**Background**

We make toys and teaching aids. Schools and museum shops ask us for a small toy that shows children over three that light alone can move something. We want a solar powered vibrating beetle: a black rhinoceros beetle with six legs and a long forked horn, which shuffles across a table in the sun and stops in the shade. A battery version will follow and is to share the underside.

We have our own toolroom, plastic and rubber moulding, die casting, stamping, printing, sewing and assembly lines. We buy in motors, electronics, magnets, springs, fasteners and packaging.

**Goals**

- It moves forward at 2 cm/s or more on a smooth, level table in full sun. Steering is not needed.
- It runs on light only. The solar supply is rated 1.5 V and 0.06 W in full sun, before losses in any cover, so that both versions can share a drive.
- A child can see the part that gathers the light.
- The long legs look like legs and don't drag on the table.

**Constraints**

- Volume: 200,000 a year.
- Size: at most 130 mm long, 60 mm wide and 45 mm high, horn and legs included.
- Mass: at most 20 g.
- Strength: the ten-second loads of the American toy standard, ASTM F963, for this age. These are 133 N pressed on the back, and 67 N pulled along and across the horn and on each leg.
- Horn and legs must not prick or scratch.
- A child must not be able to open it. It need not be repairable.
- Use is dry, indoors and out. It need not stand rain or washing.
- The underside needs a slot of 4.4 x 1.9 mm near the tail for the battery version's slide switch, in a recess with a flat floor of 9.6 x 3.8 mm.

## Design

**Making a few grams hop**

I measure from the table (z = 0) and from the beetle's waist (y = 0), with the horn toward -y. The toy should weigh about 14 g, and moulded parts may bring it to 16 g, so its weight is 0.14 to 0.16 N. To shuffle, it must unload its feet on every turn of the motor.

I choose a bought coreless vibration motor, 6 mm by 12 mm, with a tungsten weight on its shaft and no gearing. At 9,000 rpm, 0.54 g with its centre 0.9 mm off the axis pulls with 0.00054 x 0.0009 x 942² = 0.43 N, nearly three times the toy's weight. Lifting the weight from rest takes 0.54 g x 9.81 x 0.9 mm = 0.005 mN m. The motor runs at about 0.02 mN m on 25 mA, so there is ample torque to start. Its front bush carries about 0.6 N on 0.8 x 1.2 mm, or 0.6 MPa, which is light for oil-filled bronze.

The first question is what it stands on. The six long legs are tempting. But a leg that touches down 20 mm from its root is (20/8)³, or 16 times, softer than an 8 mm peg of the same section and material, and it also has to survive a child's pull. So the legs become ornaments that hang 5 mm clear of the table, and ten short pegs under the belly do the walking.

The pegs lean 12 degrees, tips to the rear, so that each downward push drives the body forward. They taper from 2.6 to 2.2 mm, in an elastomer of 65 Shore A. I estimate 9 N/mm for all ten while they slide and 19 while they stick. On 15 g that gives a bounce at √(9000/0.015)/2π = 123 Hz and at about 180 Hz, on either side of the motor's 150 Hz. The tips span 34 mm lengthwise. Adding up the pieces puts the centre of gravity about 10 mm behind the waist, close to the middle of that span.

Ten loose pegs would mean two million placings a year, so all ten hang from one web. The web is moulded tilted by 12 degrees, so the leaning pegs draw straight, and it slides into the belly along the same lean. A conical collar centres each peg in its hole. Ribs under the covers press on a pip over each root by 0.3 mm, so the web can't flutter and waste the shaking.

The motor lies lengthwise between the peg rows. Crosswise, motor and weight would need nearly 16 mm, and there are only 11.2 mm between the ribs.

**1.5 volts from one small cell**

One silicon cell gives 0.5 V, and stock motors of this size need roughly 0.8 V to start. A step-up circuit would add parts and lose power. I cut a 24 x 15 mm cell lengthwise into three strips of 4.9 mm and join them in series on a 17 x 29 mm FR4 board. That makes 1.5 V at 40 mA, or 0.06 W. Behind a clear window I count on 35 mA, against the motor's 25. The strips lie under clear epoxy, and a cut corner on the board lets it into its well one way only.

Panel and motor both ride on the abdomen cover. The leads, 0.6 mm over the sleeve, run in one bend from the motor's rear to two pads under the board, away from the weight. No wire crosses to the belly, so none can be pinched, and the whole back can be lamp-tested before closing. A dab of silicone takes the shaking off the solder. There is no switch: shade stops it.

The can is glued into two stiff saddles. A soft mount would keep the shaking to itself.

**A horn that children will pull**

A rigid horn fails at once. With 67 N across its fork, 21 mm ahead of a 4.6 mm stem, the stress is 67 x 21 / 9.6 = 147 MPa, and ABS yields near 40. So the head and horn are one piece of TPU, 95 Shore A, which swings into line with the pull. The thinnest section square to the stem is about 9 mm², which then sees 7 MPa. A spigot keys the head in the belly, and a tab grips a post and is trapped under the thorax cover.

The legs are of the same TPU, with rounded claws and spurs. Each has an oblong tenon, 2.6 x 2.4 x 4.3 mm, that can't turn in its socket. A 67 N pull is 12 MPa in the tenon and 1.9 MPa over 35 mm² of cement.

The back is split at the beetle's own waist, and the price is that the belly alone joins chest and abdomen there. Held by the abdomen, it feels 67 N x 50 mm = 3.35 N m from a crosswise pull on the horn. The belly's wall is 1.1 mm elsewhere but swells inward to 2.5 mm at the crease. A thin trough's strength goes roughly with its wall, so an even 1.1 mm would see over twice the stress. I estimate 41 MPa at the root of the crease, which means a little local yielding, so the wall as drawn isn't enough.

The window is polycarbonate, 1.8 mm thick at the crown, because it takes the push on the back and must not splinter. I estimate up to 55 MPa under 133 N, against a yield near 62. Four tubes of the cover stand under the window's foot and pass the push to posts on the belly.

**Tools and closing**

At 200,000 a year every plastic piece is injection moulded. Belly and covers are black ABS, parted at the rim, with drafted ribs and bosses. The belly's tool has a slide on each side for three leg sockets. The legs lie flat and part along their middle. The window is gated at its tail, where the cover's seat has a pocket for the vestige.

Screws would invite opening, and snaps would rattle at 150 Hz, so the covers are cemented: 2 mm posts in tubes with 0.2 mm of play. The legs go into the belly first, then the peg insert. Meanwhile the back is built: panel, motor, solder, lamp test, window. It goes onto the belly, then the horn, and last the thorax cover, which locks the horn's tab. Nothing is serviceable afterwards.

**Check against the brief**

- Size: met, at 115 x 52 x 37 mm of the 130 x 60 x 45 allowed.
- Mass: met, at 14 to 16 g against 20.
- Light only: met. There is no other source.
- Supply: not shown yet. The rating is just 1.5 V and 0.06 W, but cell and motor figures are still estimates. The strips must be measured in full sun, and enlarged if their current falls short.
- Speed: to be tested. I expect 3 to 9 cm/s.
- Visible cell: met. The clear window covers all of it.
- Legs clear of the table: met, by 5 mm. I have yet to ask the buyer whether their clumsy feet still look right.
- 133 N on the back: to be tested. The window's margin is thin, so its crown must grow thicker if samples yield.
- 67 N on the horn: not met yet. The horn itself has strength in hand. The crease yields locally and must get a thicker wall or a rounder root before release, and the thorax cover has only about 1.2 times the strength it needs under the crosswise pull.
- 67 N on each leg: not met yet. Gripped at the thigh or held by its tip, it holds if the cement does. At the tip, a foot of 1.4 x 1.26 mm would see 48 MPa, about where this TPU tears, and one of a pair of thin claws would tear. So no foot is thinner than 2 x 1.8 mm, which sees 67 / 2.83 = 24 MPa, and each foot has a single claw of 2 mm, which sees 21 MPa, because two have no room to thicken side by side. Both look clumsy. The spurs are still too thin: a hind one, 1.4 mm at mid-length, would see 67 / 1.54 = 44 MPa there and more toward its tip. They must be thickened, or made too short to grip.
- No pricking: to be tested. The tips of the long horn and the legs are soft and blunt, but the thorax cover's short horn is hard ABS, so its broad point must be tried too.
- Not to be opened: to be tested. There are no fasteners, but the bond of TPU to ABS needs pull samples.
- Dry use, indoors and out: to be tested for heat behind the window in full sun. Nothing is sealed.
- Switch slot: met, 4.4 x 1.9 mm seen from below, in a recess with a flat floor of 9.6 x 3.8 mm. It stays open in this version, so dust can enter.
- Volume: not shown. Moulding suits it, but the hours for cementing and soldering have to be worked out. The thick waist is fed through a thin wall, so I will look for sink beside the crease in the first shots.

design.py (build123d, millimetres) builds the pieces and their assembly, and ends with product, the parts list, where each made piece names the folder of its shop programs. Its other words: bodies: what moves as one, the first standing still; joins: how the copies of a body hold; joints: a tree, each at 0 in the pose drawn; rolls: how it runs on the floor; cables: drawn only; order: each copy with the way it comes from, and how far; show: about six seconds of the product at work; along: threaded on before the wire is fixed; in_place: wound, tied or threaded where it sits; limbs: a latch, tab or flap that bends as part of its piece; yearly: how many are made in a year; spec: the ratings, loads, sizes and flows of such a product; drives: what moves each axis. Part 1 of 2:

FILE: design.py
"""A cell under the clear back feeds a vibration motor, and ten leaning pegs turn the shaking into a shuffle."""
import math
from functools import cache

from build123d import *


# The toy stands on its pegs with the horn toward -y and the waist at y = 0. Its left side is +x.
WALL = 1.1
DRAFT = 1  # degrees, on ribs, bosses and recesses
GLUE_PLAY = 0.2  # on the diameter of every cemented post, pin and seat: twice the mouldings' tolerance
SQUEEZE = 0.1  # by which the soft legs and horn grip their seats, so that they stay put while the cement sets
LEAD_IN = 0.3

# Belly shell
BELLY_TOP = 14
FOOT_Z = 4  # below the belly: what stands on its floor is drawn from here and trimmed
# Chest and paunch run into each other and leave a crease across the waist. Rows of half width, y, the keel's height and fullness (2 is an ellipse)
CHEST_ROWS = [
    (3.2, -24.4, 12.6, 2.1), (4.3, -23.8, 11.3, 2.1), (4.9, -22.4, 10, 2.1), (5.1, -20.2, 8.8, 2.1), (6.2, -18.2, 7.8, 2.1), (8.4, -16.5, 7, 2),
    (11.2, -14.4, 6.3, 2), (13.5, -12, 5.8, 2), (15.1, -9.7, 5.5, 2), (15.6, -7.6, 5.5, 2), (14.9, -5.4, 5.5, 2), (12.9, -3.5, 5.6, 2.2),
    (10.4, -1.9, 6.2, 2.5), (8.3, -0.5, 7.8, 2.6), (6, 0.7, 10.6, 2.6)]
PAUNCH_ROWS = [
    (5.8, -4, 9, 3), (6.7, -2, 7.4, 3), (7.5, -0.5, 6.5, 3), (8.8, 0.9, 6.1, 2.8), (11.5, 1.9, 5.8, 2.3), (14.2, 3.1, 5.6, 2.1), (15.6, 5.1, 5.5, 2),
    (16.4, 8.3, 5.5, 2), (17, 12.7, 5.5, 2), (17.3, 18.5, 5.5, 2), (17.1, 23.3, 5.5, 2), (16.1, 27.9, 5.8, 2), (14.1, 31.8, 6.4, 2.1), (11.8, 35, 7.3, 2.1),
    (9.1, 37.7, 8.7, 2.1), (5.8, 39.9, 10.6, 2.1), (2.4, 41, 12.8, 2.1)]
# The waist alone joins chest and paunch, so the wall swells inward toward the crease: its y, the wall there, and the run-outs ahead and behind
WAIST_Y, WAIST_WALL, WAIST_RUNS = -1.2, 2.5, (12, 6)
EYE_AT, EYE = (4.4, -22.9), (0.9, 1.1, 2.4)  # place and half axes
MOUTH_W, MOUTH_Y, MOUTH_T, MOUTH_GAP = 5.8, -25.9, 1, 0.5  # pointed lip under the horn's root, and the slit round it
# The raised band between the pegs, on chest and paunch: rows of y, half width of its face, and that face's height
BAND_Z = 4.6
BANDS = [[(-12.3, 1.6, 6.9), (-11.5, 2.4, 5.4), (-10.2, 3.1, 4.7), (-7.4, 3.2, BAND_Z), (-4.4, 3.4, BAND_Z), (-2.7, 3.5, 5.1), (-0.6, 3, 7.6)],
         [(-2, 3, 7.6), (-0.2, 3.6, 5.6), (1.8, 4, 4.8), (5, 4.2, BAND_Z), (13, 4.2, BAND_Z), (21, 4.2, BAND_Z), (24, 3.9, 4.7), (26, 2.8, 5.2),
          (27.4, 1.4, 6.5)]]
BAND_FLANK, BAND_SLOPE = 2.4, 48  # height and slope of its flanks, which run into the shell
SWITCH_Y, SWITCH_Z, SWITCH_SLOPE = 34.3, 8.3, 19  # floor of the oval recess; the solar version leaves its slot empty
SWITCH_RECESS, SWITCH_BEVEL, SWITCH_SLOT = (9.6, 3.8), 30, (4.4, 1.9)

# Leg sockets, each at the end of a ridge on the belly
SOCKET_Z = 8.7
SOCKET_LEAN = (30, 3)  # the socket's face looks outward and down, below its axis and above it, by angles
SOCKETS = {"front": (13.5, -8.6), "middle": (13.4, 5.2), "hind": (14.6, 25.8)}
DROOP = {"front": 5, "middle": -8, "hind": -4}  # degrees about x: each leg sinks toward its claw
RIDGES = {  # from the band out to the socket: rows of x, y, the crest's height, the half width at RIDGE_H above it, and fullness (1 is a V)
    "front": [(2.5, -7.2, 4.9, 3.8, 1.4), (6.5, -7.4, 4.9, 3.4, 1.5), (10, -8.2, 5.7, 2.8, 2), (12.5, -8.6, 6.5, 2.4, 2.8), (14.5, -8.7, 6.8, 2.3, 3)],
    "middle": [(2.5, 6.2, 4.9, 3.4, 1.4), (6.5, 5.9, 4.9, 3.1, 1.5), (10, 5.4, 5.7, 2.6, 2), (12.5, 5.2, 6.5, 2.2, 2.9), (14.5, 5.2, 6.8, 2.1, 3)],
    "hind": [(2.5, 19.6, 5.3, 2.8, 1.4), (6.5, 21.8, 5, 3.2, 1.4), (10, 24.1, 5.5, 3.5, 2), (13.3, 25.4, 6.4, 3.1, 2.6), (15.5, 26.3, 6.9, 3, 2.8)]}
RIDGE_H, RIDGE_FLARE = 1.9, 0.2  # above RIDGE_H the flanks spread by so much more, for draft
BORE_W, BORE_H, BORE_R, TENON_L = 2.7, 2.3, 1, 4.3  # oblong, so that a leg can't turn and drag its claw

# Legs, of about 95 Shore A, from the socket outward. Thigh, shin and foot are rows of x, y, width. No foot is narrower than 2, or a pull on its tip would tear it
LEGS = {
    "front": [[(-1.6, 0.5, 4.2), (1.5, -0.4, 3.8), (4.5, -1.6, 3.2), (8.7, -2.9, 3.4)],
              [(7.7, -2.2, 2.2), (8.2, -5.4, 2.7), (8, -8.6, 2.7), (7.3, -11.9, 2.8), (6.4, -14.7, 3)],
              [(6.6, -13.8, 2.1), (6.4, -17, 2.1), (6.4, -19.5, 2.1), (6.1, -23.1, 2.6)]],
    "middle": [[(-1.7, 0, 3.4), (0.9, -0.3, 3.6), (3.3, -1, 2.7), (6.3, -1.7, 2.3)],
               [(4.9, -1.8, 1.5), (7.1, -0.1, 2.4), (8.4, 2.5, 2.9), (8.9, 5.5, 2.9), (8.9, 8.7, 3.2)],
               [(9, 7.6, 2.1), (9, 11.3, 2.1), (9, 14.6, 2.1), (9, 18.3, 2.6)]],
    "hind": [[(-1.9, -0.9, 5.2), (0.6, 0.3, 4.8), (2.4, 1.5, 3.8), (4.4, 2.9, 2.7)],
             [(3.4, 1.8, 1.7), (4.3, 4.8, 2.5), (4.7, 9.7, 2.9), (4.8, 14.5, 2.6), (4.8, 17.7, 2.6)],
             [(4.9, 16.8, 2.1), (4.5, 21.7, 2.1), (3.5, 26.1, 2.1), (2, 29.9, 2.1), (1.1, 33.2, 2.6)]]}
SPIKES = {  # two spurs and a claw on each leg: root, tip, and the diameters at root, middle and tip
    "front": [((7.8, -10), (10.7, -10.9), 2.1, 1.3, 0.6), ((6.9, -13.4), (10.4, -13.6), 2, 1.4, 0.6),
              ((6.3, -21.2), (5.9, -24.7), 1.8, 2, 2)],
    "middle": [((8.3, 1.9), (12, 4.5), 2, 1.5, 0.6), ((8.9, 6.6), (12.4, 8.9), 2.4, 1.9, 0.6),
               ((9, 16.4), (9.2, 19.6), 1.8, 2, 2)],
    "hind": [((4.9, 9.3), (7.4, 14.5), 2, 1.6, 0.6), ((4.8, 15.9), (9.1, 20.4), 1.7, 1.4, 0.6),
             ((1.5, 31.4), (0.8, 34.5), 1.8, 2, 2)]}
LEG_FLAT, LEG_THICK = 0.9, 3.1  # a leg's thickness over its width, and its most

# Pegs, of about 65 Shore A, and the web that joins them
PEG_D, PEG_TIP_D, PEG_HOLE_D = 2.6, 2.2, 3.5
PEG_LEAN = 12  # degrees rearward
PEG_FRONT = (5, -8.2)
PEG_ROW_X, PEG_ROW_Y, PEG_PITCH = 6.1, 5.4, 6.8
PEG_HOLE_Z, PEG_HOLE_FLARE = 5.4, 6  # height of the hole's outer edge, and its draft
PEG_CENTRED_Z = 5.1  # a peg crosses its hole's axis at the hole's mouth, which leaves more room behind it, where it swings
WEB_Z, WEB_T, WEB_D, WEB_W = 8.4, 1.6, 5.4, 2.4  # a disc on each peg, and the links between them
WEB_FORKS, WEB_PLAY = ((0, -2.5), (0, 2)), 0.25  # where the web forks on both sides of the waist, and the room beside it there
WAIST_EASE_R, WEB_CLEAR = 2.8, 0.3  # room under the web where it crosses the crease
COLLAR_D, COLLAR_H = 4.4, 0.6  # a cone under each disc centres the peg in its own hole
PIP_D, PIP_H, PINCH = 2, 0.7, 0.3  # a pip on each disc, over the peg's root, and how far a cover's rib presses it in
PEGS = [(s * x, y) for x, y in [PEG_FRONT, *((PEG_ROW_X, PEG_ROW_Y + k * PEG_PITCH) for k in range(4))] for s in (1, -1)]
ROOT_Z = WEB_Z - COLLAR_H
ROOTS = [(x, y - (ROOT_Z - PEG_CENTRED_Z) * math.tan(math.radians(PEG_LEAN))) for x, y in PEGS]
PEG_WAY = Vector(0, 0, 1).rotate(Axis.X, PEG_LEAN)  # from a peg's tip to its root

# Posts of the belly, cemented into the covers' tubes. They stand clear of the web. Tubes and ribs end in one plane, on the posts' shoulders
POST_D, POST_GRIP, POST_DRAFT, SEAT_D, TUBE_D = 2, 4, 0.6, 3.6, 4
SEAT_Z = WEB_Z + WEB_T + PIP_H - PINCH
RIB_T, RIB_PAST = 1, 1.3  # a rib stands on every peg's pip and runs on past it
ABDOMEN_POSTS = [(s * 11.2, y) for y in (12.8, 20.4) for s in (1, -1)]
THORAX_POST = (0, ROOTS[0][1])
HORN_POST = (0, -15)

# Covers. Outlines run round the left side from the tail to the head; a dome starts on its RIM and takes the shape of its TOP toward the crown (y, z)
RIM_Z = 13.5
ABDOMEN_RIM = [(0, 42.7), (4.7, 41.9), (9.3, 39.3), (13.6, 34.9), (17, 29.2), (18.5, 22.2), (18.5, 15), (17.6, 7.7), (15.7, 3), (11.8, 0.8), (6.1, 0.15), (0, 0.1)]
ABDOMEN_TOP = [(0, 41.5), (4.5, 40.8), (8.8, 38.4), (12.6, 34.4), (15.5, 28.8), (17.1, 22.2), (17.1, 15), (15.8, 8.5), (13.6, 3.7), (10.3, -0.6), (5.4, -3.5), (0, -4.4)]
ABDOMEN_CROWN = (19.3, 25)
WINDOW_RIM = [(0, 37.4), (3.4, 37), (6.9, 35.5), (10.1, 32.5), (12.1, 27.8), (12.6, 22.2), (11.9, 15.9), (10.5, 9.7), (9.1, 5.9), (6.7, 3.3), (3.5, 2.1), (0, 1.8)]
DECK_Z, WINDOW_GAP, WINDOW_FOOT = 18.6, 0.15, 1.9  # the window stands flush with the cover
WINDOW_WALL, WINDOW_THIN = 1.8, 0.3  # its room lies so much lower and so much further in: the crown takes a push on the back, and it thins toward the foot
CORED_Y = (5, 29)
LEDGE_X, LEDGE_Y, LEDGE_T = 5, 38.4, 0.9  # two ribs in the tail stand on the belly's rim
SEAT_DRAFT = 7  # the seat's wall leans out, which leaves a groove round the window
GATE_W, GATE_ROOM, GATE_SINK = 2.6, 0.6, 0.2  # a pocket in the seat takes the vestige of the gate at the window's tail
WINDOW_PINS, WINDOW_PIN_D, WINDOW_PIN_L = [(0, 3), (0, 36.1), (-10.8, 17), (11.3, 23.5)], 1.4, 1.8  # staggered, so it fits one way
# The thorax is an onion that runs into a broad point over the head. Its low shoulders fill out the rim to an oval
THORAX_RIM = [(0, -0.1), (4.7, -0.1), (8.9, -0.35), (13.3, -2.2), (16.3, -5.2), (17.3, -8.2), (16, -10.9), (13, -13.2), (9.9, -15.6), (7.1, -18.3),
              (5.7, -21.4), (4.4, -24.6), (2, -28.6), (0, -31.4)]
THORAX_TOP = [(0, 1), (4.5, 0.8), (8.4, -0.1), (12.1, -2.1), (14.6, -4.8), (15.3, -8), (14.3, -11.2), (12.3, -14.4), (10.3, -17.6), (8.6, -21),
              (6.9, -24.8), (4.8, -28.8), (2.2, -33.8), (0, -37.4)]
SHOULDER_RIM = [(0, -2), (8, -2.4), (13.6, -4.8), (16.3, -8), (16.6, -10.6), (15.5, -13), (13.1, -15.4), (9.8, -17.5), (5.5, -19), (0, -19.5)]
SHOULDER_CROWN = (-9, 17.6)
REBATE = [(0, -3), (9, -3), (13.4, -4.4), (15.4, -6.2), (15.9, -8.4), (14.1, -12.1), (11.6, -14.7), (8.7, -16.7), (5, -18.4), (0, -18.8)]  # takes the belly's rim
THORAX_CROWN = (-8.2, 24)
BEAK = [(-18.7, 16.3), (-23.8, 17.8), (-34, 24.6)]  # y, z: underside of the thorax's short horn, which lies over the head
ABDOMEN_NOTCH, THORAX_NOTCH, NECK_NOTCH = 30, 26, 15  # where the covers' rims bridge the belly's waist and neck
BEAK_W, BEAK_WALL_Y = 17, -23  # width of the cut under the short horn, and a wall that closes it over the head
SKIRT_T = (0.7, 1)  # the abdomen's skirt is chamfered inside, and passes the belly's rim with 0.3 or more

# Head with the long horn, as pliable as the legs
HORN_ROWS = [  # y, half width, height of the widest line, half height
    (-18.8, 5.6, 14.3, 3.3), (-20.7, 5, 14.6, 3.2), (-22.8, 4.9, 15.1, 2.7), (-24.6, 4.4, 15.5, 2.1), (-27, 3.1, 16.1, 2.2), (-30, 2.3, 17.1, 2.3),
    (-34.4, 2, 18.9, 2.5), (-39.6, 1.9, 21.7, 2.4), (-44.9, 1.9, 25.3, 2.1), (-47.7, 2, 27.6, 1.9), (-49.9, 2.4, 29.5, 1.7), (-51.3, 1.8, 30.7, 1)]
FORK_ROWS = [  # x, y, z, half width in plan, half height, slope of the section
    (0, -51.1, 30.3, 1.6, 1.9, 0.8), (2, -51.5, 31.2, 1.45, 1.9, 0.65), (3.9, -52.4, 33.2, 1.25, 1.75, 0.4), (5.5, -53.2, 34.9, 1.2, 1.55, 0.3),
    (6.5, -53.6, 35.7, 1.05, 1.2, 0.25), (7, -53.7, 36, 0.5, 0.55, 0.25)]
FORK_BLEND = 3
TAB_W, TAB_T = 6.4, 2.2  # under the thorax cover
SPIGOT_Y, SPIGOT, SPIGOT_H, SPIGOT_DRAFT = -21, (7, 3.8, 1.4), 1.3, 3  # under the head: it keys the horn in the belly

# Solar panel: a cell cut lengthwise into tabbed strips, which its board joins in series, under clear epoxy
BOARD_W, BOARD_L, BOARD_T, BOARD_R = 17, 29, 0.8, 2
BOARD_Y, BOARD_Z = 19.1, 16.8
BOARD_KEY = 3.2  # one corner is cut off, so that it fits its well one way only
WELL_PLAY, EPOXY_T = 0.2, 0.5
CELL_W, CELL_L, CELL_T, CELL_Y = 15, 24, 0.2, 1.6  # CELL_Y and the other places are measured from the board's middle
STRIPS, STRIP_GAP = 3, 0.15  # three give the 1.5 V that stock vibration motors are wound for
STRIP_W = (CELL_W - (STRIPS - 1) * STRIP_GAP) / STRIPS
STRIP_XS = [((STRIPS - 1) / 2 - k) * (STRIP_W + STRIP_GAP) for k in range(STRIPS)]  # from plus to minus
STRIP_VOLTS, STRIP_MA = 0.5, 40  # in full sun
RIBBON_W, RIBBON_T, RIBBON_LAND_Y = 0.9, 0.1, -11.4
FINGERS, FINGER_PITCH, FINGER_W = 3, 1.7, 0.16  # on each strip
PAD_X, PAD_Y = 2, 9.5  # solder pads under the board
LEAD_HOLE = (10.4, 8)  # room for the soldering iron
FLOOR_HOLES, FLOOR_HOLE = (8.6, 15.9), (9, 4.6)  # the well's floor is open over the weight and between the saddles
DAB_W, DAB_L, DAB_T = 8, 4, 1.4  # silicone over the pads

# Vibration motor: coreless, 6 x 12, shaft 0.8
MOTOR_D, MOTOR_L, SHAFT_D, CAN_T = 6, 12, 0.8, 0.25
MOTOR_Y, MOTOR_Z = 10, 12.2  # front face of the can
WEIGHT_R, WEIGHT_HUB_R, WEIGHT_L, WEIGHT_GAP = 2.5, 0.9, 3, 0.6
BUSH_D, BUSH_L, STEM_D, STEM_L = 1.6, 1.2, 2, 7.6
MAGNET_D, WINDING_D, WINDING_T, CAP_L = 4.2, 5.2, 0.35, 2.8
HUB_Z, HUB_T, COMMUTATOR_D, COMMUTATOR_L, TERMINAL_D = -7.7, 0.8, 1.4, 2.2, 0.5
LEAD_D, LEAD_X = 0.6, 1.5  # 32 AWG
SADDLES, SADDLE_W = (2.4, 9.4), 8.4  # under the panel's well, so far behind the can's front face

ON_FLOOR = (Align.CENTER, Align.CENTER, Align.MIN)


def inset(half, by):
    """Half an outline (from the tail to the head, both ends on the centre line), moved inward."""
    ring = [(-half[1][0], half[1][1]), *half, (-half[-2][0], half[-2][1])]
    moved = []
    for before, here, after in zip(ring, ring[1:], ring[2:]):
        along = ((Vector(here) - Vector(before)).normalized() + (Vector(after) - Vector(here)).normalized()).normalized()
        moved.append((here[0] + by * along.Y, here[1] - by * along.X))
    return moved


def contour(half, z, spacing=None):
    """A closed, symmetric, level curve through half an outline. Contours of one loft share their spacing."""
    def ring(points):
        return [Vector(x, y, z) for x, y in [*points, *((-x, y) for x, y in points[-2:0:-1])]]
    guide, run = ring(spacing or half), [0]
    for a, b in zip(guide, guide[1:] + guide[:1]):
        run.append(run[-1] + (b - a).length)
    return Wire([Edge.make_spline(ring(half), periodic=True, parameters=run)])


def dome(rim, top, crown, wall=0):
    """A dome lofted through contours that close on its crown. With a wall it is that much lower, and open below."""
    crown_y, crown_z = crown
    base, levels = RIM_Z - 0.02 * wall, []
    for angle in (0, 8, 16, 24, 32, 40, 48, 56, 64, 72, 78, 84, 88):
        rise = math.sin(math.radians(angle))
        share, blend = math.cos(math.radians(angle)) * (1 - 0.04 * rise), rise ** 2
        points = [((x + (u - x) * blend) * share, crown_y + (y + (v - y) * blend - crown_y) * share) for (x, y), (u, v) in zip(rim, top)]
        levels.append(contour(points, base + (crown_z - wall - base) * rise, rim))
    return Solid.make_loft(levels)


def socket_place(leg, side=1):
    x, y = SOCKETS[leg]
    return Location((side * x, y, SOCKET_Z), (DROOP[leg], 0, 0))


def resample(rows, count):
    """Rows at even steps, on smooth curves through the given ones."""
    run = [0]
    for a, b in zip(rows, rows[1:]):
        run.append(run[-1] + math.dist(a, b))
    curves = [Edge.make_spline([Vector(s, row[i]) for s, row in zip(run, rows)], parameters=[s / run[-1] for s in run]).geom_adaptor() for i in range(len(rows[0]))]
    return [[curve.Value(k / (count - 1)).Y() for curve in curves] for k in range(count)]


def trough(points):
    """A section: a smooth curve through the points, closed by a straight line."""
    return Wire([Edge.make_spline(points, parameters=list(range(len(points)))), Edge.make_line(points[-1], points[0])])


def swell(y):
    """How many times thicker than elsewhere the belly's wall is at y."""
    away = min(abs(y - WAIST_Y) / WAIST_RUNS[y > WAIST_Y], 1)
    return 1 + (WAIST_WALL / WALL - 1) * math.cos(math.pi / 2 * away) ** 2


def hull(rows, wall):
    """The chest or the paunch or, with a wall, the room in it. It stands a little above the rim."""
    top, across, sections = BELLY_TOP + 1, 16, []
    rows = resample(rows, 2 * len(rows) + 6)
    for before, (half, y, keel, full), after in zip(rows[:1] + rows, rows, rows[1:] + rows[-1:]):
        thick = wall * swell(y)
        inward = Vector(before[1] - after[1], after[0] - before[0]).normalized() * thick
        half, y, keel = half + inward.X, y + inward.Y, keel + thick
        if wall and keel > BELLY_TOP - 1.2:
            continue
        angles = [math.pi * k / across for k in range(across + 1)]
        reach = [(abs(math.cos(a)) ** full + abs(math.sin(a)) ** full) ** (-1 / full) for a in angles]
        sections.append(trough([Vector(half * r * math.cos(a), y, top - (top - keel) * r * math.sin(a)) for a, r in zip(angles, reach)]))
    return Solid.make_loft(sections).split(Plane.XY.offset(BELLY_TOP + 0.3), Keep.BOTTOM)


def band(rows, wall):
    """A stretch of the raised band or, with a wall, the channel that cores it out."""
    slope, sections = math.radians(BAND_SLOPE), []
    rows = resample(rows, 3 * len(rows))
    for before, (y, half, z), after in zip(rows[:1] + rows, rows, rows[1:] + rows[-1:]):
        thick = wall * swell(y)
        inward = Vector(before[2] - after[2], after[0] - before[0]).normalized()
        y, half, z = y + wall * inward.X, half - thick * math.tan(slope / 2), z + thick * inward.Y
        foot = half + (BAND_FLANK - thick / 2) / math.tan(slope)
        side = [(half, z), (foot, z + BAND_FLANK - thick / 2), (foot + 0.1, BELLY_TOP - 1)]
        sections.append(Wire.make_polygon([(x, y, z) for x, z in (*side, *((-x, z) for x, z in side[::-1]))]))
    return Solid.make_loft(sections)


@cache
def belly_form(wall=0):
    """The belly's outer body with its band or, with a wall, the room in it."""
    with BuildPart() as form:
        for rows in (CHEST_ROWS, PAUNCH_ROWS):
            add(hull(rows, wall))
        for rows in BANDS:
            add(band(rows, wall))
        if wall:  # the crease is levelled inside for the web that crosses it
            with Locations((0, WAIST_Y, WEB_Z - WEB_CLEAR - WALL + wall)):
                Cone(WAIST_EASE_R + WALL - wall, WAIST_EASE_R + WALL - wall + 0.3, 4, align=ON_FLOOR)
    return form.part


def behind_socket():
    """All that lies behind a socket's face, with the socket's middle at the origin."""
    reach = 15
    below, above = (reach * math.tan(math.radians(lean)) for lean in SOCKET_LEAN)
    with BuildPart() as side:
        with BuildSketch(Plane.XZ):
            Polygon((-reach, -reach), (-below, -reach), (0, 0), (above, reach), (-reach, reach), align=None)
        extrude(amount=reach, both=True)
    return side.part


def ridge(leg):
    """A ridge on the left side, from the band to the socket's face, where it is a thin collar round the leg."""
    sections = []
    for x, y, crest, half, full in resample(RIDGES[leg], 9):
        flank = [(share * half, crest + RIDGE_H * share ** full) for share in (0.25, 0.5, 0.75)]
        flank += [(0.95 * half, crest + 0.92 * RIDGE_H), (half + RIDGE_FLARE / 2, crest + 1.8 * RIDGE_H), (half + 0.8 * RIDGE_FLARE, crest + 2.6 * RIDGE_H),
                  (half + RIDGE_FLARE, BELLY_TOP - 0.3)]
        sections.append(trough([Vector(x, y + off, z) for off, z in (*((-off, z) for off, z in flank[::-1]), (0, crest), *flank)]))
    with BuildPart() as piece:
        add(Solid.make_loft(sections))
        add(behind_socket().moved(socket_place(leg)), mode=Mode.INTERSECT)
    return piece.part


def socket_bore(leg, side, length):
    """A socket's oblong bore, from its inner end outward."""
    with BuildPart() as bore:
        with BuildSketch(Plane.YZ.offset(-side * TENON_L)):
            RectangleRounded(BORE_W, BORE_H, BORE_R)
        extrude(amount=side * length)
    return bore.part.moved(socket_place(leg, side))


def shoulder(at, seat_z):
    """The foot of a post, on the belly's floor."""
    with BuildPart() as foot:
        with Locations((*at, FOOT_Z)):
            Cone(SEAT_D / 2 + (seat_z - FOOT_Z) * math.tan(math.radians(DRAFT)), SEAT_D / 2, seat_z - FOOT_Z, align=ON_FLOOR)
    return foot.part


def pin(at, seat_z, through=0):
    """The drafted pin of a post, with a lead-in. It reaches into a cover's tube, through so much of a tab."""
    top = seat_z + through + POST_GRIP
    tip = POST_D / 2 - (top - seat_z) * math.tan(math.radians(POST_DRAFT))
    with BuildPart() as post:
        with BuildSketch(Plane.XZ):
            Polygon((0, seat_z), (POST_D / 2, seat_z), (tip, top - LEAD_IN), (tip - LEAD_IN, top), (0, top), align=None)
        revolve(axis=Axis.Z)
    return post.part.moved(Pos(*at))


def hole_radius(z):
    return PEG_HOLE_D / 2 + (z - PEG_HOLE_Z) * math.tan(math.radians(PEG_HOLE_FLARE))


def peg_holes(grow=0):
    """The holes for the pegs. They widen toward the inside, and their countersinks lead the pegs in and seat their collars."""
    with BuildPart() as hole:
        with BuildSketch(Plane.XZ):
            Polygon((0, FOOT_Z), *((hole_radius(z) + grow, z) for z in (FOOT_Z, ROOT_Z)), (COLLAR_D / 2 + grow, WEB_Z), (0, WEB_Z), align=None)
        revolve(axis=Axis.Z)
    return [hole.part.moved(Pos(*at)) for at in PEGS]


def web_outline(grow=0, links=()):
    """The web in plan: a disc on each peg (grown by so much), a link along each row, and any further links."""
    with BuildSketch() as outline:
        with Locations(*PEGS):
            Circle(WEB_D / 2 + grow)
        for a, b in (*zip(PEGS[2:4], PEGS[-2:]), *links):
            SlotCenterPoint((Vector(a) + Vector(b)) / 2, b, WEB_W)
    return outline.sketch


def switch_oval(grow=0):
    """The switch recess with its bevelled edge, or so much more all round and behind its floor."""
    floor = Plane((0, SWITCH_Y, SWITCH_Z)).rotated((SWITCH_SLOPE, 0, 0))
    with BuildPart() as recess:
        for depth in (-grow, 2):
            spread = 2 * (depth * math.tan(math.radians(SWITCH_BEVEL)) + grow / math.cos(math.radians(SWITCH_BEVEL)))
            with BuildSketch(floor.offset(-depth)):
                SlotOverall(SWITCH_RECESS[0] + spread, SWITCH_RECESS[1] + spread)
        loft()
    return recess.part


def spigot(depth, grow=0):
    """The drafted spigot under the horn's head, and its pocket in the belly."""
    with BuildPart() as plug:
        with BuildSketch(Plane.XY.offset(BELLY_TOP)):
            with Locations((0, SPIGOT_Y)):
                RectangleRounded(SPIGOT[0] + grow, *SPIGOT[1:])
        extrude(amount=-depth, taper=SPIGOT_DRAFT)
    return plug.part


def belly_fittings():
    """What stands on the belly's floor."""
    with BuildPart() as fittings:
        # One flat land under every disc of the web, tied to the posts
        ties = [((math.copysign(PEG_ROW_X, x), y), (x, y)) for x, y in ABDOMEN_POSTS]
        with BuildSketch(Plane.XY.offset(WEB_Z)):
            add(web_outline(0.4, [PEGS[:2], *ties]))
        extrude(amount=FOOT_Z - WEB_Z)
        add([shoulder(at, SEAT_Z) for at in (*ABDOMEN_POSTS, THORAX_POST)])
        add(shoulder(HORN_POST, BELLY_TOP))
        # The head's wall is lined for the horn's spigot
        with BuildSketch(Plane.XY.offset(BELLY_TOP)):
            with Locations((0, SPIGOT_Y + 0.5)):
                Rectangle(12, 5, align=(Align.CENTER, Align.MAX))
        extrude(amount=FOOT_Z - BELLY_TOP)
        add(spigot(BELLY_TOP - FOOT_Z), mode=Mode.SUBTRACT)
        # Bosses behind the leg sockets
        for x, y in SOCKETS.values():
            with BuildSketch(Plane.XY.offset(SOCKET_Z + BORE_H / 2 + WALL)):
                with Locations(*((side * (x - TENON_L + 4), y) for side in (1, -1))):
                    RectangleRounded(8, BORE_W + 2 * WALL, 0.5)
            extrude(amount=-5)
        # The wall steps in behind the switch recess
        add(switch_oval(WALL))
    return fittings.part


@cache
def make_belly_shell():
    with BuildPart() as room:
        add(belly_form(WALL))
        add(belly_fittings(), mode=Mode.SUBTRACT)
        add(spigot(SPIGOT_H + 0.2))
        # The waist is eased for the discs on both sides of it and the front links, and for their way in along the pegs' lean
        with BuildSketch(Plane.XY.offset(WEB_Z)) as eased:
            with Locations(*PEGS[:4]):
                Circle(WEB_D / 2 + WEB_PLAY)
            for at in PEGS[:2]:
                SlotCenterPoint((Vector(WEB_FORKS[0]) + Vector(at)) / 2, at, WEB_W + 2 * WEB_PLAY)
        extrude(amount=3)
        extrude(eased.sketch, amount=BELLY_TOP - ROOT_Z, dir=PEG_WAY)
    with BuildPart() as shell:
        add(belly_form())
        for leg in SOCKETS:
            left = ridge(leg)
            add([left, left.mirror(Plane.YZ)])
        with Locations(*((side * EYE_AT[0], EYE_AT[1], BELLY_TOP + 0.2) for side in (1, -1))):
            add(eye())
        with BuildSketch(Plane.XY.offset(BELLY_TOP - MOUTH_T)):
            Polygon(*mouth(), align=None)
        extrude(amount=MOUTH_T + 0.5, dir=(0, 0, 1))
        split(bisect_by=Plane.XY.offset(BELLY_TOP), keep=Keep.BOTTOM)
        add(room.part, mode=Mode.SUBTRACT)
        add([*(pin(at, SEAT_Z) for at in (*ABDOMEN_POSTS, THORAX_POST)), pin(HORN_POST, BELLY_TOP, TAB_T)])
        add([socket_bore(leg, side, TENON_L + 0.5) for leg in SOCKETS for side in (1, -1)], mode=Mode.SUBTRACT)
        add(peg_holes(), mode=Mode.SUBTRACT)
        # Switch recess and its empty slot
        add(switch_oval(), mode=Mode.SUBTRACT)
        with Locations((0, SWITCH_Y + 0.2, SWITCH_Z)):
            Box(*SWITCH_SLOT, 5, mode=Mode.SUBTRACT)
    return shell.part


def mouth(grow=0):
    """The corners of the pointed lip in plan."""
    root_y = CHEST_ROWS[0][1] + 0.2
    return [(-MOUTH_W / 2 - grow, root_y), (0, MOUTH_Y - grow), (MOUTH_W / 2 + grow, root_y)]


def eye():
    with BuildPart() as ball:
        Sphere(1, rotation=(90, 0, 0))
        scale(by=EYE)
    return ball.part


def tube(at, bottom, top, cored):
    """A cover's tube with a lead-in, cemented on a post of the belly and cored out above it."""
    bore, slope = (POST_D + GLUE_PLAY) / 2, math.tan(math.radians(POST_DRAFT))
    with BuildPart() as boss:
        with BuildSketch(Plane.XZ):
            Polygon((bore + LEAD_IN, bottom), (TUBE_D / 2, bottom), (TUBE_D / 2 + (top - bottom) * slope, top), (0, top), (0, cored),
                    (bore - (cored - bottom) * slope, cored), (bore, bottom + LEAD_IN), align=None)
        revolve(axis=Axis.Z)
    return boss.part.moved(Pos(*at))


def rib(at, width, length, top):
    """A cover's drafted rib, which ends level with its tubes."""
    with BuildPart() as blade:
        with BuildSketch(Plane.XY.offset(SEAT_Z)):
            with Locations(at):
                Rectangle(width, length)
        extrude(amount=top - SEAT_Z, taper=-POST_DRAFT)
    return blade.part


def notch(y0, y1, width):
    """Where a cover's rim is cut back to lie on the belly."""
    return Solid.make_box(width, y1 - y0, BELLY_TOP - RIM_Z + 1, Plane((-width / 2, y0, RIM_Z - 1)))


@cache
def abdomen_form(wall=0):
    """The dome that the abdomen cover and the window share; with a wall, the room under it."""
    return dome(inset(ABDOMEN_RIM, wall), inset(ABDOMEN_TOP, wall), ABDOMEN_CROWN, wall)


def window_prism(grow, draft, base=DECK_Z):
    """The window's outline, grown by so much and carried up through the dome."""
    height = 9
    spread = height * math.tan(math.radians(draft))
    return Solid.make_loft([contour(inset(WINDOW_RIM, -grow), base, WINDOW_RIM), contour(inset(WINDOW_RIM, -grow - spread), base + height, WINDOW_RIM)])


def abdomen_notch():
    return notch(-1, 5, ABDOMEN_NOTCH)


def board_outline(grow=0):
    """The panel in plan, with its cut corner at the front left."""
    with BuildSketch() as outline:
        RectangleRounded(BOARD_W + 2 * grow, BOARD_L + 2 * grow, BOARD_R + grow)
        with Locations((BOARD_W / 2, -BOARD_L / 2)):
            Rectangle(BOARD_KEY * math.sqrt(2) - 2 * grow, 3 * BOARD_KEY, rotation=-45, mode=Mode.SUBTRACT)
    return outline.sketch


def motor_cradle():
    """Under the panel's well: a rib over each row of pegs, and between them two saddles for the 6 mm motor can and its end stop."""
    top, seat = BOARD_Z - WALL / 2, (MOTOR_D + GLUE_PLAY) / 2
    first_y, last_y, end_y = ROOTS[2][1] - RIB_PAST, ROOTS[-1][1] + RIB_PAST, BOARD_Y + BOARD_L / 2 + WALL / 2
    with BuildPart() as cradle:
        add([rib((0, MOTOR_Y + behind), SADDLE_W, RIB_T, top) for behind in SADDLES])
        axis_z = MOTOR_Z + MOTOR_D / 2 - seat
        with BuildSketch(Plane.XZ.offset(-MOTOR_Y)):
            with Locations((0, axis_z)):
                Circle(seat)
            jaw = [(seat, axis_z), (seat + 0.02, SEAT_Z + 2 * LEAD_IN), (seat + LEAD_IN, SEAT_Z)]
            Polygon(*((-x, z) for x, z in jaw), *jaw[::-1], align=None)
        extrude(amount=-MOTOR_L, mode=Mode.SUBTRACT)
        add([rib((side * PEG_ROW_X, (first_y + end_y) / 2), RIB_T, end_y - first_y, top) for side in (1, -1)])
        # Behind the last pegs the ribs slope up to the end of the well, which they stiffen
        with BuildSketch(Plane.YZ):
            Polygon((last_y, SEAT_Z), (end_y + 0.5, SEAT_Z), (end_y + 0.5, top - WALL), align=None)
        extrude(amount=BOARD_W / 2, both=True, mode=Mode.SUBTRACT)
        with BuildSketch(Plane.XY.offset(MOTOR_Z + 2)):
            with Locations((0, MOTOR_Y + MOTOR_L + GLUE_PLAY + RIB_T / 2)):
                Rectangle(4, RIB_T)
        extrude(amount=top - MOTOR_Z - 2, taper=-DRAFT)
    return cradle.part


@cache
def make_abdomen_cover():
    with BuildPart() as room:
        add(abdomen_form(WALL))
        add(Solid.make_loft([contour(inset(ABDOMEN_RIM, by), z, ABDOMEN_RIM) for by, z in zip(SKIRT_T, (RIM_Z - 0.1, BELLY_TOP + 0.2))]))
        # The shoulders beside the window are cored out; at head and tail the deck runs into the wall
        add(window_prism(WINDOW_GAP + WALL, SEAT_DRAFT, DECK_Z - WALL), mode=Mode.SUBTRACT)
        for y, end in zip(CORED_Y, (Align.MAX, Align.MIN)):
            with Locations((0, y, DECK_Z - WALL)):
                Box(50, 20, 10, align=(Align.CENTER, end, Align.MIN), mode=Mode.SUBTRACT)
        with BuildSketch(Plane.XY.offset(BOARD_Z - WALL)):
            with Locations((0, BOARD_Y)):
                RectangleRounded(BOARD_W + 2 * (WELL_PLAY + WALL), BOARD_L + 2 * (WELL_PLAY + WALL), BOARD_R + WELL_PLAY + WALL)
        extrude(amount=DECK_Z - BOARD_Z + 0.6, taper=-DRAFT, mode=Mode.SUBTRACT)
        # Ledges that set the cover's height at the tail, as its notch does at the waist
        with BuildSketch(Plane.XY.offset(BELLY_TOP)):
            with Locations((LEDGE_X, LEDGE_Y), (-LEDGE_X, LEDGE_Y)):
                Rectangle(LEDGE_T, 5, align=(Align.CENTER, Align.MIN))
        extrude(amount=DECK_Z - BELLY_TOP, taper=-DRAFT, mode=Mode.SUBTRACT)
        # Tubes under the window's foot, which take a push on the back straight to the posts
        tubes = [tube(at, SEAT_Z, ABDOMEN_CROWN[1], DECK_Z - WALL - 0.1) for at in ABDOMEN_POSTS]
        add(tubes, mode=Mode.SUBTRACT)
    with BuildPart() as cover:
        add(abdomen_form())
        add(room.part, mode=Mode.SUBTRACT)
        add(abdomen_notch(), mode=Mode.SUBTRACT)
        add([motor_cradle(), *(piece.split(Plane.XY.offset(RIM_Z), Keep.BOTTOM) for piece in tubes)])
        # Seat of the window, with a pocket for its gate and holes for its pins
        add(window_prism(WINDOW_GAP, SEAT_DRAFT), mode=Mode.SUBTRACT)
        with BuildSketch(Plane.XY.offset(DECK_Z - GATE_SINK)):
            with Locations((0, WINDOW_RIM[0][1] + GATE_ROOM)):
                RectangleRounded(GATE_W, GATE_ROOM + 0.2, 0.3, align=(Align.CENTER, Align.MAX))
        extrude(amount=4, taper=-DRAFT, mode=Mode.SUBTRACT)
        with Locations(*((x, y, DECK_Z) for x, y in WINDOW_PINS)):
            Cylinder((WINDOW_PIN_D + GLUE_PLAY) / 2, 2 * (DECK_Z - BOARD_Z + WALL + 0.1), mode=Mode.SUBTRACT)
        # Keyed well for the panel, with a lead-in and the openings in its floor
        for grow, z in ((0, BOARD_Z), (0.03, DECK_Z - 2 * LEAD_IN), (LEAD_IN, DECK_Z), (LEAD_IN + 0.01, DECK_Z + 0.3)):
            with BuildSketch(Plane((0, BOARD_Y, z))):
                add(board_outline(WELL_PLAY + grow))
        loft(ruled=True, mode=Mode.SUBTRACT)
        with BuildSketch(Plane.XY.offset(BOARD_Z)):
            with Locations((0, BOARD_Y + PAD_Y)):
                RectangleRounded(*LEAD_HOLE, 1.5)
            with Locations(*((0, y) for y in FLOOR_HOLES)):
                RectangleRounded(*FLOOR_HOLE, 1.5)
        extrude(amount=-2, mode=Mode.SUBTRACT)
    return cover.part


@cache
def make_window():
    with BuildPart() as room:
        add(dome(inset(ABDOMEN_RIM, WINDOW_THIN), inset(ABDOMEN_TOP, WINDOW_THIN), ABDOMEN_CROWN, WINDOW_WALL))
        add(window_prism(-WINDOW_FOOT, -DRAFT, DECK_Z - 0.5), mode=Mode.INTERSECT)
        with Locations(*((x, y, DECK_Z - 1) for x, y in WINDOW_PINS)):
            Cylinder(WINDOW_PIN_D / 2 + 0.35, 8, align=ON_FLOOR, mode=Mode.SUBTRACT)
    with BuildPart() as window:
        add(abdomen_form())
        add(window_prism(0, -DRAFT), mode=Mode.INTERSECT)
        add(room.part, mode=Mode.SUBTRACT)
        with Locations(*((x, y, DECK_Z - WINDOW_PIN_L) for x, y in WINDOW_PINS)):
            Cylinder(WINDOW_PIN_D / 2, WINDOW_PIN_L, align=ON_FLOOR)
        chamfer(window.edges().group_by(Axis.Z)[0], LEAD_IN)
    return window.part


@cache
def thorax_form(wall=0):
    """The thorax's onion, drawn out into its short horn, on its shoulders; with a wall, the room under it and the rebate for the belly's rim."""
    rim, top = inset(THORAX_RIM, wall), inset(THORAX_TOP, 1.3 * wall)
    with BuildPart() as form:
        add(dome(rim, top, THORAX_CROWN, wall))
        if wall:
            add(Solid.make_loft([contour(inset(REBATE, wall - WALL + by), z, REBATE) for by, z in ((0, RIM_Z - 0.1), (0.1, BELLY_TOP + 0.2))]))
        else:
            add(dome(SHOULDER_RIM, SHOULDER_RIM, SHOULDER_CROWN))
    return form.part


def thorax_reliefs():
    """The room under the thorax's short horn, in which the head lies, and the notches over neck and waist."""
    with BuildPart() as relief:
        with BuildSketch(Plane.YZ):
            Polygon(*BEAK, (BEAK[-1][0], RIM_Z - 1), (BEAK[0][0] + 0.1, RIM_Z - 1), align=None)
        extrude(amount=BEAK_W / 2, both=True)
        add(notch(-20, -15, NECK_NOTCH))
        add(notch(-3.6, 1, THORAX_NOTCH))
    return relief.part


@cache
def make_thorax_cover():
    crown = THORAX_CROWN[1]
    with BuildPart() as press:
        # The tube carries a rib over each of the front pegs
        inner, outer = TUBE_D / 2 - 0.4, PEG_FRONT[0] + RIB_PAST
        add([rib((side * (inner + outer) / 2, THORAX_POST[1]), outer - inner, RIB_T, crown) for side in (1, -1)])
        add(tube(THORAX_POST, SEAT_Z, crown, crown - WALL - 0.3))
    with BuildPart() as room:
        add(thorax_form(WALL))
        add([press.part, tube(HORN_POST, BELLY_TOP + TAB_T, crown, crown - WALL - 1)], mode=Mode.SUBTRACT)
        add(rib((0, BEAK_WALL_Y), BEAK_W, WALL, crown), mode=Mode.SUBTRACT)
    with BuildPart() as cover:
        add(thorax_form())
        add(room.part, mode=Mode.SUBTRACT)
        add(press.part.split(Plane.XY.offset(RIM_Z), Keep.BOTTOM))
        add(thorax_reliefs(), mode=Mode.SUBTRACT)
    return cover.part


def oval(centre, across, up):
    """A closed curve round a centre with two half axes, which need not be square to each other."""
    angles = [math.radians(30 * k + 75) for k in range(12)]
    return Wire([Edge.make_spline([Vector(centre) + Vector(across) * math.cos(a) + Vector(up) * math.sin(a) for a in angles], periodic=True, parameters=list(range(13)))])


@cache
def make_horn():
    fork = [*((-x, *rest) for x, *rest in FORK_ROWS[:0:-1]), *FORK_ROWS]
    with BuildPart() as horn:
        add(Solid.make_loft([oval((0, y, z), (half, 0, 0), (0, 0, high)) for y, half, z, high in resample(HORN_ROWS, 30)]))
        with Locations((0, CHEST_ROWS[0][1] - 0.1, BELLY_TOP)):
            Box(20, 10, 5, align=(Align.CENTER, Align.MIN, Align.MAX), mode=Mode.SUBTRACT)
        # A sloping flat for the thorax's short horn
        with BuildSketch(Plane.YZ):
            with Locations((0, -0.1)):
                Polygon((BEAK[0][0], BEAK[1][1] + 1), (BEAK[1][0], BEAK[1][1] + 1), BEAK[1], BEAK[0], align=None)
        extrude(amount=7, both=True, mode=Mode.SUBTRACT)
        add(Solid.make_loft([oval((x, y, z), (0, -half, half * slope), (0, 0, high)) for x, y, z, half, high, slope in resample(fork, 31)]))
        fillet(horn.edges().filter_by_position(Axis.Y, FORK_ROWS[0][1] - 1, FORK_ROWS[0][1] + 3).filter_by_position(Axis.X, -1.5, 1.5)
               .sort_by(SortBy.LENGTH)[0], FORK_BLEND)
        # The recess over the belly's lip shows as the slit of the mouth
        with BuildSketch(Plane.XY.offset(BELLY_TOP + MOUTH_GAP)):
            Polygon(*mouth(MOUTH_GAP), align=None)
        extrude(amount=-2, mode=Mode.SUBTRACT)
        # The tab grips a post of the belly, under the thorax cover's tube
        with BuildSketch(Plane.XY.offset(BELLY_TOP)):
            with Locations(HORN_POST):
                Circle(TAB_W / 2)
                Rectangle(TAB_W, HORN_POST[1] - HORN_ROWS[0][0], align=(Align.CENTER, Align.MAX))
        extrude(amount=TAB_T)
        with Locations(Location((*HORN_POST, BELLY_TOP), (180, 0, 0))):
            CounterSinkHole((POST_D - SQUEEZE) / 2, (POST_D - SQUEEZE) / 2 + LEAD_IN, TAB_T + 1, 90)
        add(spigot(SPIGOT_H, SQUEEZE))
        chamfer(horn.edges().group_by(Axis.Z)[0], LEAD_IN)
    return horn.part


def segment(rows):
    """One segment of a leg: ellipses along its centre line, with a rounded end."""
    line, count, sections = Edge.make_spline([Vector(row) for row in rows]), 2 * len(rows), []
    for k in range(count + 1):
        (x, y, width), way = line @ (k / count), line % (k / count)
        across = Plane((x, y, 0), x_dir=(-way.Y, way.X, 0), z_dir=(way.X, way.Y, 0))
        sections.append(Wire([Edge.make_ellipse(width / 2, min(width * LEG_FLAT, LEG_THICK) / 2, across)]))
    with BuildPart() as piece:
        add(Solid.make_loft(sections))
        end = piece.faces().filter_by(GeomType.PLANE).sort_by_distance((x, y, 0))[0]
        fillet(end.edges(), min(0.3 * width, 0.7))
    return piece.part


def spike(root, tip, root_d, middle_d, tip_d):
    """A spur or claw, turned about its axis, with a ball end."""
    way = Vector(tip) - Vector(root)
    neck = way.length - tip_d / 2
    with BuildPart() as piece:
        with BuildSketch(Plane(root, x_dir=way, z_dir=way.cross(Vector(0, 0, 1)))):
            with BuildLine():
                flank = ThreePointArc((0, root_d / 2), (neck / 2, middle_d / 2 + 0.01), (neck, tip_d / 2))
                TangentArc(flank @ 1, (way.length, 0), tangent=flank % 1)
                Polyline((way.length, 0), (0, 0), flank @ 0)
            make_face()
        revolve(axis=Axis(root, way))
    return piece.part


def tenon():
    """A leg's tenon, with a lead-in: a little taller than its bore and a little narrower, so that it grips and lets cement and air pass."""
    with BuildPart() as plug:
        with BuildSketch(Plane.YZ.offset(-TENON_L)):
            RectangleRounded(BORE_W - SQUEEZE, BORE_H + SQUEEZE, BORE_R)
        extrude(amount=TENON_L + 1)
        chamfer(plug.edges().group_by(Axis.X)[0], LEAD_IN)
    return plug.part


@cache
def leg(name, side):
    """A soft leg, lying flat, with its socket's middle at the origin."""
    thigh, *others = LEGS[name]
    with BuildPart() as piece:
        add(segment(thigh))
        add(behind_socket(), mode=Mode.SUBTRACT)
        for rows in others:
            add(segment(rows))
        for sizes in SPIKES[name]:
            add(spike(*sizes))
        add(tenon())
        if side < 0:
            mirror(about=Plane.YZ, mode=Mode.REPLACE)
    return piece.part


def make_front_leg_left():
    return leg("front", 1)


def make_front_leg_right():
    return leg("front", -1)


def make_middle_leg_left():
    return leg("middle", 1)


def make_middle_leg_right():
    return leg("middle", -1)


def make_hind_leg_left():
    return leg("hind", 1)


def make_hind_leg_right():
    return leg("hind", -1)


@cache
def make_peg_insert():
    tip = PEG_TIP_D / 2
    length = (ROOT_Z - tip) / PEG_WAY.Z
    with BuildPart() as peg:
        with BuildSketch(Plane.XZ):
            with BuildLine():
                Polyline((0, -length - tip), (0, 0.5), (PEG_D / 2, 0.5), (tip, -length))
                RadiusArc((tip, -length), (0, -length - tip), tip)
            make_face()
        revolve(axis=Axis.Z)
    with BuildPart() as insert:
        # The web forks on both sides of the waist. Its edges lean with the pegs, so it leaves the mould and enters the belly along them
        before, behind = WEB_FORKS
        links = [(before, behind), *((before, at) for at in PEGS[:2]), *((behind, at) for at in PEGS[2:4]), PEGS[-2:]]
        with BuildSketch(Plane.XY.offset(WEB_Z)):
            add(web_outline(links=links))
        extrude(amount=WEB_T / PEG_WAY.Z, dir=PEG_WAY)
        with Locations(*((*at, ROOT_Z) for at in PEGS)):
            Cone(hole_radius(ROOT_Z), COLLAR_D / 2, COLLAR_H, align=ON_FLOOR)
        with Locations(*((x, y, WEB_Z + WEB_T) for x, y in ROOTS)):
            Cone(PIP_D / 2 + 0.2, PIP_D / 2, PIP_H, align=ON_FLOOR)
        with Locations(*(Location((x, y, ROOT_Z), (PEG_LEAN, 0, 0)) for x, y in ROOTS)):
            add(peg.part)
    return insert.part


def make_panel_board():
    with BuildPart() as board:
        with BuildSketch():
            add(board_outline())
        extrude(amount=BOARD_T)
    return board.part


def make_solar_cell():
    """One of the cell's strips."""
    with BuildPart() as cell:
        with Locations((0, CELL_Y, BOARD_T)):
            Box(STRIP_W, CELL_L, CELL_T, align=ON_FLOOR)
    return cell.part

def make_cell_ribbon():
    """A strip's front contact: its fingers, the ribbon across them, and the tab that steps down to the board."""
    front, top = CELL_Y - CELL_L / 2, BOARD_T + CELL_T
    with BuildPart() as grid:
        with Locations((0, CELL_Y, top)):
            with GridLocations(FINGER_PITCH, 0, FINGERS, 1):
                Box(FINGER_W, CELL_L - 0.6, RIBBON_T / 2, align=ON_FLOOR)
        with Locations((0, front + RIBBON_W / 2, top)):
            Box(STRIP_W, RIBBON_W, RIBBON_T, align=ON_FLOOR)
        with BuildSketch(Plane.YZ):
            under = [(front + RIBBON_W, top), (front - 0.2, top), (front - 0.5, BOARD_T), (RIBBON_LAND_Y - 0.1, BOARD_T)]
            Polygon(*under, *((y, z + RIBBON_T) for y, z in under[::-1]), align=None)
        extrude(amount=RIBBON_W / 2, both=True)
    return grid.part


def make_epoxy_coat():
    with BuildPart() as coat:
        with BuildSketch(Plane.XY.offset(BOARD_T)):
            add(board_outline(-0.1))
        extrude(amount=EPOXY_T)
        fillet(coat.edges().group_by(Axis.Z)[-1], 0.3)
        with Locations(*((x, 0) for x in STRIP_XS)):
            add([make_solar_cell(), make_cell_ribbon()], mode=Mode.SUBTRACT)
    return coat.part


def make_lead_relief():
    """A dab of silicone under the board that takes the leads' shaking off the solder pads."""
    with BuildPart() as dab:
        with BuildSketch():
            with Locations((0, PAD_Y)):
                SlotOverall(DAB_W, DAB_L)
        extrude(amount=-DAB_T)
        fillet(dab.edges().group_by(Axis.Z)[0], 1)
        with Locations((PAD_X, PAD_Y), (-PAD_X, PAD_Y)):
            Cylinder(LEAD_D / 2, 2 * DAB_T + 1, mode=Mode.SUBTRACT)
    return dab.part


def sleeve(outer, bore, z0, z1):
    with BuildPart() as part:
        with Locations((0, 0, z0)):
            Cylinder(outer / 2, z1 - z0, align=ON_FLOOR)
            Cylinder(bore / 2, z1 - z0, align=ON_FLOOR, mode=Mode.SUBTRACT)
    return part.part


# The motor's pieces share one origin: the can's front face, with the shaft along +z
def make_motor_can():
    with BuildPart() as can:
        with Locations((0, 0, -MOTOR_L)):
            Cylinder(MOTOR_D / 2, MOTOR_L, align=ON_FLOOR)
            fillet(can.edges().sort_by(Axis.Z)[-1], 0.35)
            Cylinder(MOTOR_D / 2 - CAN_T, MOTOR_L - 0.4, align=ON_FLOOR, mode=Mode.SUBTRACT)
        # The stem carries the magnet outside and the bushes inside
        with Locations((0, 0, -STEM_L)):
            Cylinder(STEM_D / 2, STEM_L, align=ON_FLOOR)
            Cylinder(BUSH_D / 2, STEM_L, align=ON_FLOOR, mode=Mode.SUBTRACT)
    return can.part


def make_motor_bush():
    return sleeve(BUSH_D, SHAFT_D + 0.04, -BUSH_L, 0)


def make_motor_magnet():
    return sleeve(MAGNET_D, STEM_D, 0.3 - STEM_L, -0.8)


def make_motor_winding():
    return sleeve(WINDING_D, WINDING_D - 2 * WINDING_T, HUB_Z - HUB_T, -0.9)


def make_motor_commutator():
    with BuildPart() as hub:
        add(sleeve(WINDING_D - 2 * WINDING_T, SHAFT_D, HUB_Z - HUB_T, HUB_Z))
        add(sleeve(COMMUTATOR_D, SHAFT_D, HUB_Z - HUB_T - COMMUTATOR_L, HUB_Z - HUB_T))
    return hub.part


def make_motor_shaft():
    rear = HUB_Z - HUB_T - COMMUTATOR_L - 0.4
    with BuildPart() as shaft:
        with Locations((0, 0, rear)):
            Cylinder(SHAFT_D / 2, WEIGHT_GAP + WEIGHT_L + 0.2 - rear, align=ON_FLOOR)
        chamfer(shaft.edges().filter_by(GeomType.CIRCLE), 0.1)
    return shaft.part


def make_motor_end_cap():
    with BuildPart() as cap:
        with Locations((0, 0, -MOTOR_L)):
            Cylinder(MOTOR_D / 2 - CAN_T, CAP_L, align=ON_FLOOR)
            with PolarLocations(LEAD_X, 2):
                Cylinder(TERMINAL_D / 2, CAP_L, align=ON_FLOOR, mode=Mode.SUBTRACT)
        with Locations((0, 0, 0.8 - MOTOR_L)):
            Cylinder(MAGNET_D / 2, CAP_L, align=ON_FLOOR, mode=Mode.SUBTRACT)
    return cap.part


def make_motor_brush():
    """A terminal through the end cap, with a leaf that lies on the commutator."""
    leaf_t = 0.08
    with BuildPart() as brush:
        with Locations((LEAD_X, 0, -MOTOR_L - 0.6)):
            Cylinder(TERMINAL_D / 2, 3.2, align=ON_FLOOR)
        with Locations(Location((LEAD_X, 0, 1.8 - MOTOR_L), (0, 0, 180 - math.degrees(math.asin((COMMUTATOR_D + leaf_t) / 2 / LEAD_X))))):
            Box(1.9, leaf_t, 0.7, align=(Align.MIN, Align.CENTER, Align.MIN))
    return brush.part


def make_eccentric_weight():
    with BuildPart() as weight:
        with BuildSketch(Plane.XY.offset(WEIGHT_GAP)):
            Circle(WEIGHT_R)
            split(bisect_by=Plane.XZ)
            Circle(WEIGHT_HUB_R)
            Circle(SHAFT_D / 2, mode=Mode.SUBTRACT)
        extrude(amount=WEIGHT_L)
    return weight.part


if __name__ == "__main__":
    here = Location()
    panel = Location((0, BOARD_Y, BOARD_Z))
    motor = Location((0, MOTOR_Y, MOTOR_Z), (90, 0, 0))
    assembly = Compound(children=[
        here * make_belly_shell(),  # Belly shell-1
        here * make_abdomen_cover(),  # Abdomen cover-1
        here * make_window(),  # Window-1
        here * make_thorax_cover(),  # Thorax cover-1
        here * make_horn(),  # Horn-1
        here * make_peg_insert(),  # Peg insert-1
        socket_place("front") * make_front_leg_left(),  # Front leg left-1
        socket_place("front", -1) * make_front_leg_right(),  # Front leg right-1
        socket_place("middle") * make_middle_leg_left(),  # Middle leg left-1
        socket_place("middle", -1) * make_middle_leg_right(),  # Middle leg right-1
        socket_place("hind") * make_hind_leg_left(),  # Hind leg left-1
        socket_place("hind", -1) * make_hind_leg_right(),  # Hind leg right-1
        panel * make_panel_board(),  # Panel board-1
        *[panel * Pos(x, 0) * make_solar_cell() for x in STRIP_XS],  # Solar cell
        *[panel * Pos(x, 0) * make_cell_ribbon() for x in STRIP_XS],  # Cell ribbon
        panel * make_epoxy_coat(),  # Epoxy coat-1
        panel * make_lead_relief(),  # Lead relief-1
        motor * make_motor_can(),  # Motor can-1
        *[motor * Pos(0, 0, z) * make_motor_bush() for z in (0, BUSH_L - STEM_L)],  # Motor bush
        motor * make_motor_magnet(),  # Motor magnet-1
        motor * make_motor_end_cap(),  # Motor end cap-1
        *[motor * Rot(0, 0, turn) * make_motor_brush() for turn in (0, 180)],  # Motor brush
        motor * make_motor_shaft(),  # Motor shaft-1
        motor * make_motor_commutator(),  # Motor commutator-1
        motor * make_motor_winding(),  # Motor winding-1
        motor * make_eccentric_weight(),  # Eccentric weight-1
    ])

# The ratings of motor and cell are estimates
MOTOR = "coreless vibration motor 6 x 12 with eccentric weight, 1.5 V 25 mA, 9000 rpm"
CELL = "tabbed monocrystalline solar cell 24 x 4.9, 0.5 V 0.04 A"
HANDS = (("left", 1), ("right", -1))
LEG_NAMES = [(f"{name.capitalize()} leg {hand}", side) for name in SOCKETS for hand, side in HANDS]
STATOR = ["Motor can-1", "Motor bush-1", "Motor bush-2", "Motor magnet-1", "Motor end cap-1", "Motor brush-1", "Motor brush-2"]
ROTOR = ["Motor shaft-1", "Motor commutator-1", "Motor winding-1", "Eccentric weight-1"]
TABBED = [[f"Solar cell-{k + 1}", f"Cell ribbon-{k + 1}"] for k in range(STRIPS)]
UP, DOWN = [0, 0, 1], [0, 0, -1]
TOY_PUSH, TOY_PULL = 133, 67  # newtons: ten-second loads of the American toy standard for children over three
PEG_FLEX, BEATS, TRAVEL = 4, 24, 120
PEG_PAIRS = [{"name": f"pegs {k + 1}", "of": "Peg insert-1", "box": [[-10, y - 2, -1], [10, y + 3.5, ROOT_Z - 0.1]], "at": [0, y, ROOT_Z], "axis": [1, 0, 0],
              "range": [0, PEG_FLEX]} for k, (_, y) in enumerate(ROOTS[::2])]


def made(name, material, finish):
    return {"folder": name.lower().replace(" ", "_"), "material": material, "finish": finish}


def lead(side, finish):
    """From a terminal of the motor, in one bend, to a pad under the board. Both ends ride on the abdomen cover, so it needs no slack."""
    pad_y = BOARD_Y + PAD_Y
    return {"d": LEAD_D, "finish": finish, "through": [
        ["body", [side * LEAD_X, MOTOR_Y + MOTOR_L + 0.6, MOTOR_Z], [0, 1, 0]],
        ["body", [side * PAD_X, pad_y - (BOARD_Z - DAB_T - MOTOR_Z), MOTOR_Z], [0, 1, 0]],
        ["body", [side * PAD_X, pad_y, BOARD_Z - DAB_T], UP],
        ["body", [side * PAD_X, pad_y, BOARD_Z], UP]]}


def pull(name, hand, side):
    """The toy standard's pull on a leg, gripped at its thigh."""
    x, y = (socket + along for socket, along in zip(SOCKETS[name], LEGS[name][0][2]))
    return {"on": f"{name.capitalize()} leg {hand}-1", "newtons": TOY_PULL, "way": [side, 0, 0], "at": [side * x, y, SOCKET_Z]}


def shuffle(beat):
    pegs = {pair["name"]: PEG_FLEX * (beat % 2) for pair in PEG_PAIRS}
    return {"move": {"motor": 540 * beat, "roll": TRAVEL * beat / BEATS, **pegs}, "seconds": 6 / BEATS, "steady": True}


product = {
    "name": "Solar powered vibrating beetle toy",
    "yearly": 200000,
    "pieces": {
        **{name: made(name, "ABS", "#212321 plastic") for name in ("Belly shell", "Abdomen cover", "Thorax cover")},
        "Window": made("Window", "PC", "clear"),
        "Peg insert": made("Peg insert", "TPE", "#252825 plastic"),
        # Horn and legs are of one pliable grade, which solvent cement bonds to ABS
        **{name: made(name, "TPU", "#252825 plastic") for name in ("Horn", *(name for name, _ in LEG_NAMES))},
        "Panel board": made("Panel board", "FR4", "black"),
        "Solar cell": {"bought": CELL, "material": "silicon", "finish": "#141c46 paint", "grams": 0.06},
        "Cell ribbon": {"bought": CELL, "material": "tinned copper", "finish": "tinned", "grams": 0.01},
        "Epoxy coat": {"bought": "clear potting epoxy", "material": "epoxy resin", "finish": "clear", "grams": 0.2},
        "Lead relief": {"bought": "neutral silicone adhesive", "material": "silicone", "finish": "white plastic", "grams": 0.04},
        "Motor can": {"bought": MOTOR, "material": "steel, nickel plated", "finish": "nickel", "grams": 0.56},
        "Motor bush": {"bought": MOTOR, "material": "sintered bronze", "finish": "bronze", "grams": 0.01},
        "Motor magnet": {"bought": MOTOR, "material": "neodymium magnet", "finish": "nickel", "grams": 0.5},
        "Motor end cap": {"bought": MOTOR, "material": "PA6", "finish": "white plastic", "grams": 0.04},
        "Motor brush": {"bought": MOTOR, "material": "phosphor bronze", "finish": "brass", "grams": 0.006},
        "Motor shaft": {"bought": MOTOR, "material": "stainless steel", "finish": "steel", "grams": 0.06},
        "Motor commutator": {"bought": MOTOR, "material": "copper on PA6", "finish": "brass", "grams": 0.03},
        "Motor winding": {"bought": MOTOR, "material": "enamelled copper", "finish": "copper", "grams": 0.2},
        "Eccentric weight": {"bought": MOTOR, "material": "tungsten alloy", "finish": "steel", "grams": 0.54},
    },
    "bodies": {"body": ["Belly shell-1"], "rotor": ROTOR},
    "joins": [
        # Each leg's tenon is cemented over 35 mm2: a pull of 67 N is 1.9 MPa in the joint and 12 MPa in the tenon
        *[[f"{name}-1", "Belly shell-1", "glue"] for name, _ in LEG_NAMES],
        ["Motor can-1", "Abdomen cover-1", "glue"],
        *[[copy, "Panel board-1", "solder"] for strip in TABBED for copy in strip],
        ["Epoxy coat-1", "Panel board-1", "glue"],
        ["Lead relief-1", "Panel board-1", "glue"],
        ["Panel board-1", "Abdomen cover-1", "glue"],
        # The horn's spigot is cemented in the head, and its tab is trapped on a post as well
        ["Horn-1", "Belly shell-1", "glue"],
        ["Window-1", "Abdomen cover-1", "glue"],
        # The covers are cemented on the belly's posts and rim, and their ribs press each peg into its seat with 3 N. The toy is not meant to be opened
        ["Abdomen cover-1", "Belly shell-1", "glue"],
        ["Thorax cover-1", "Belly shell-1", "glue"],
    ],
    "joints": [{"name": "motor", "type": "hinge", "on": "body", "moves": "rotor", "at": [0, MOTOR_Y, MOTOR_Z], "axis": [0, 1, 0]}],
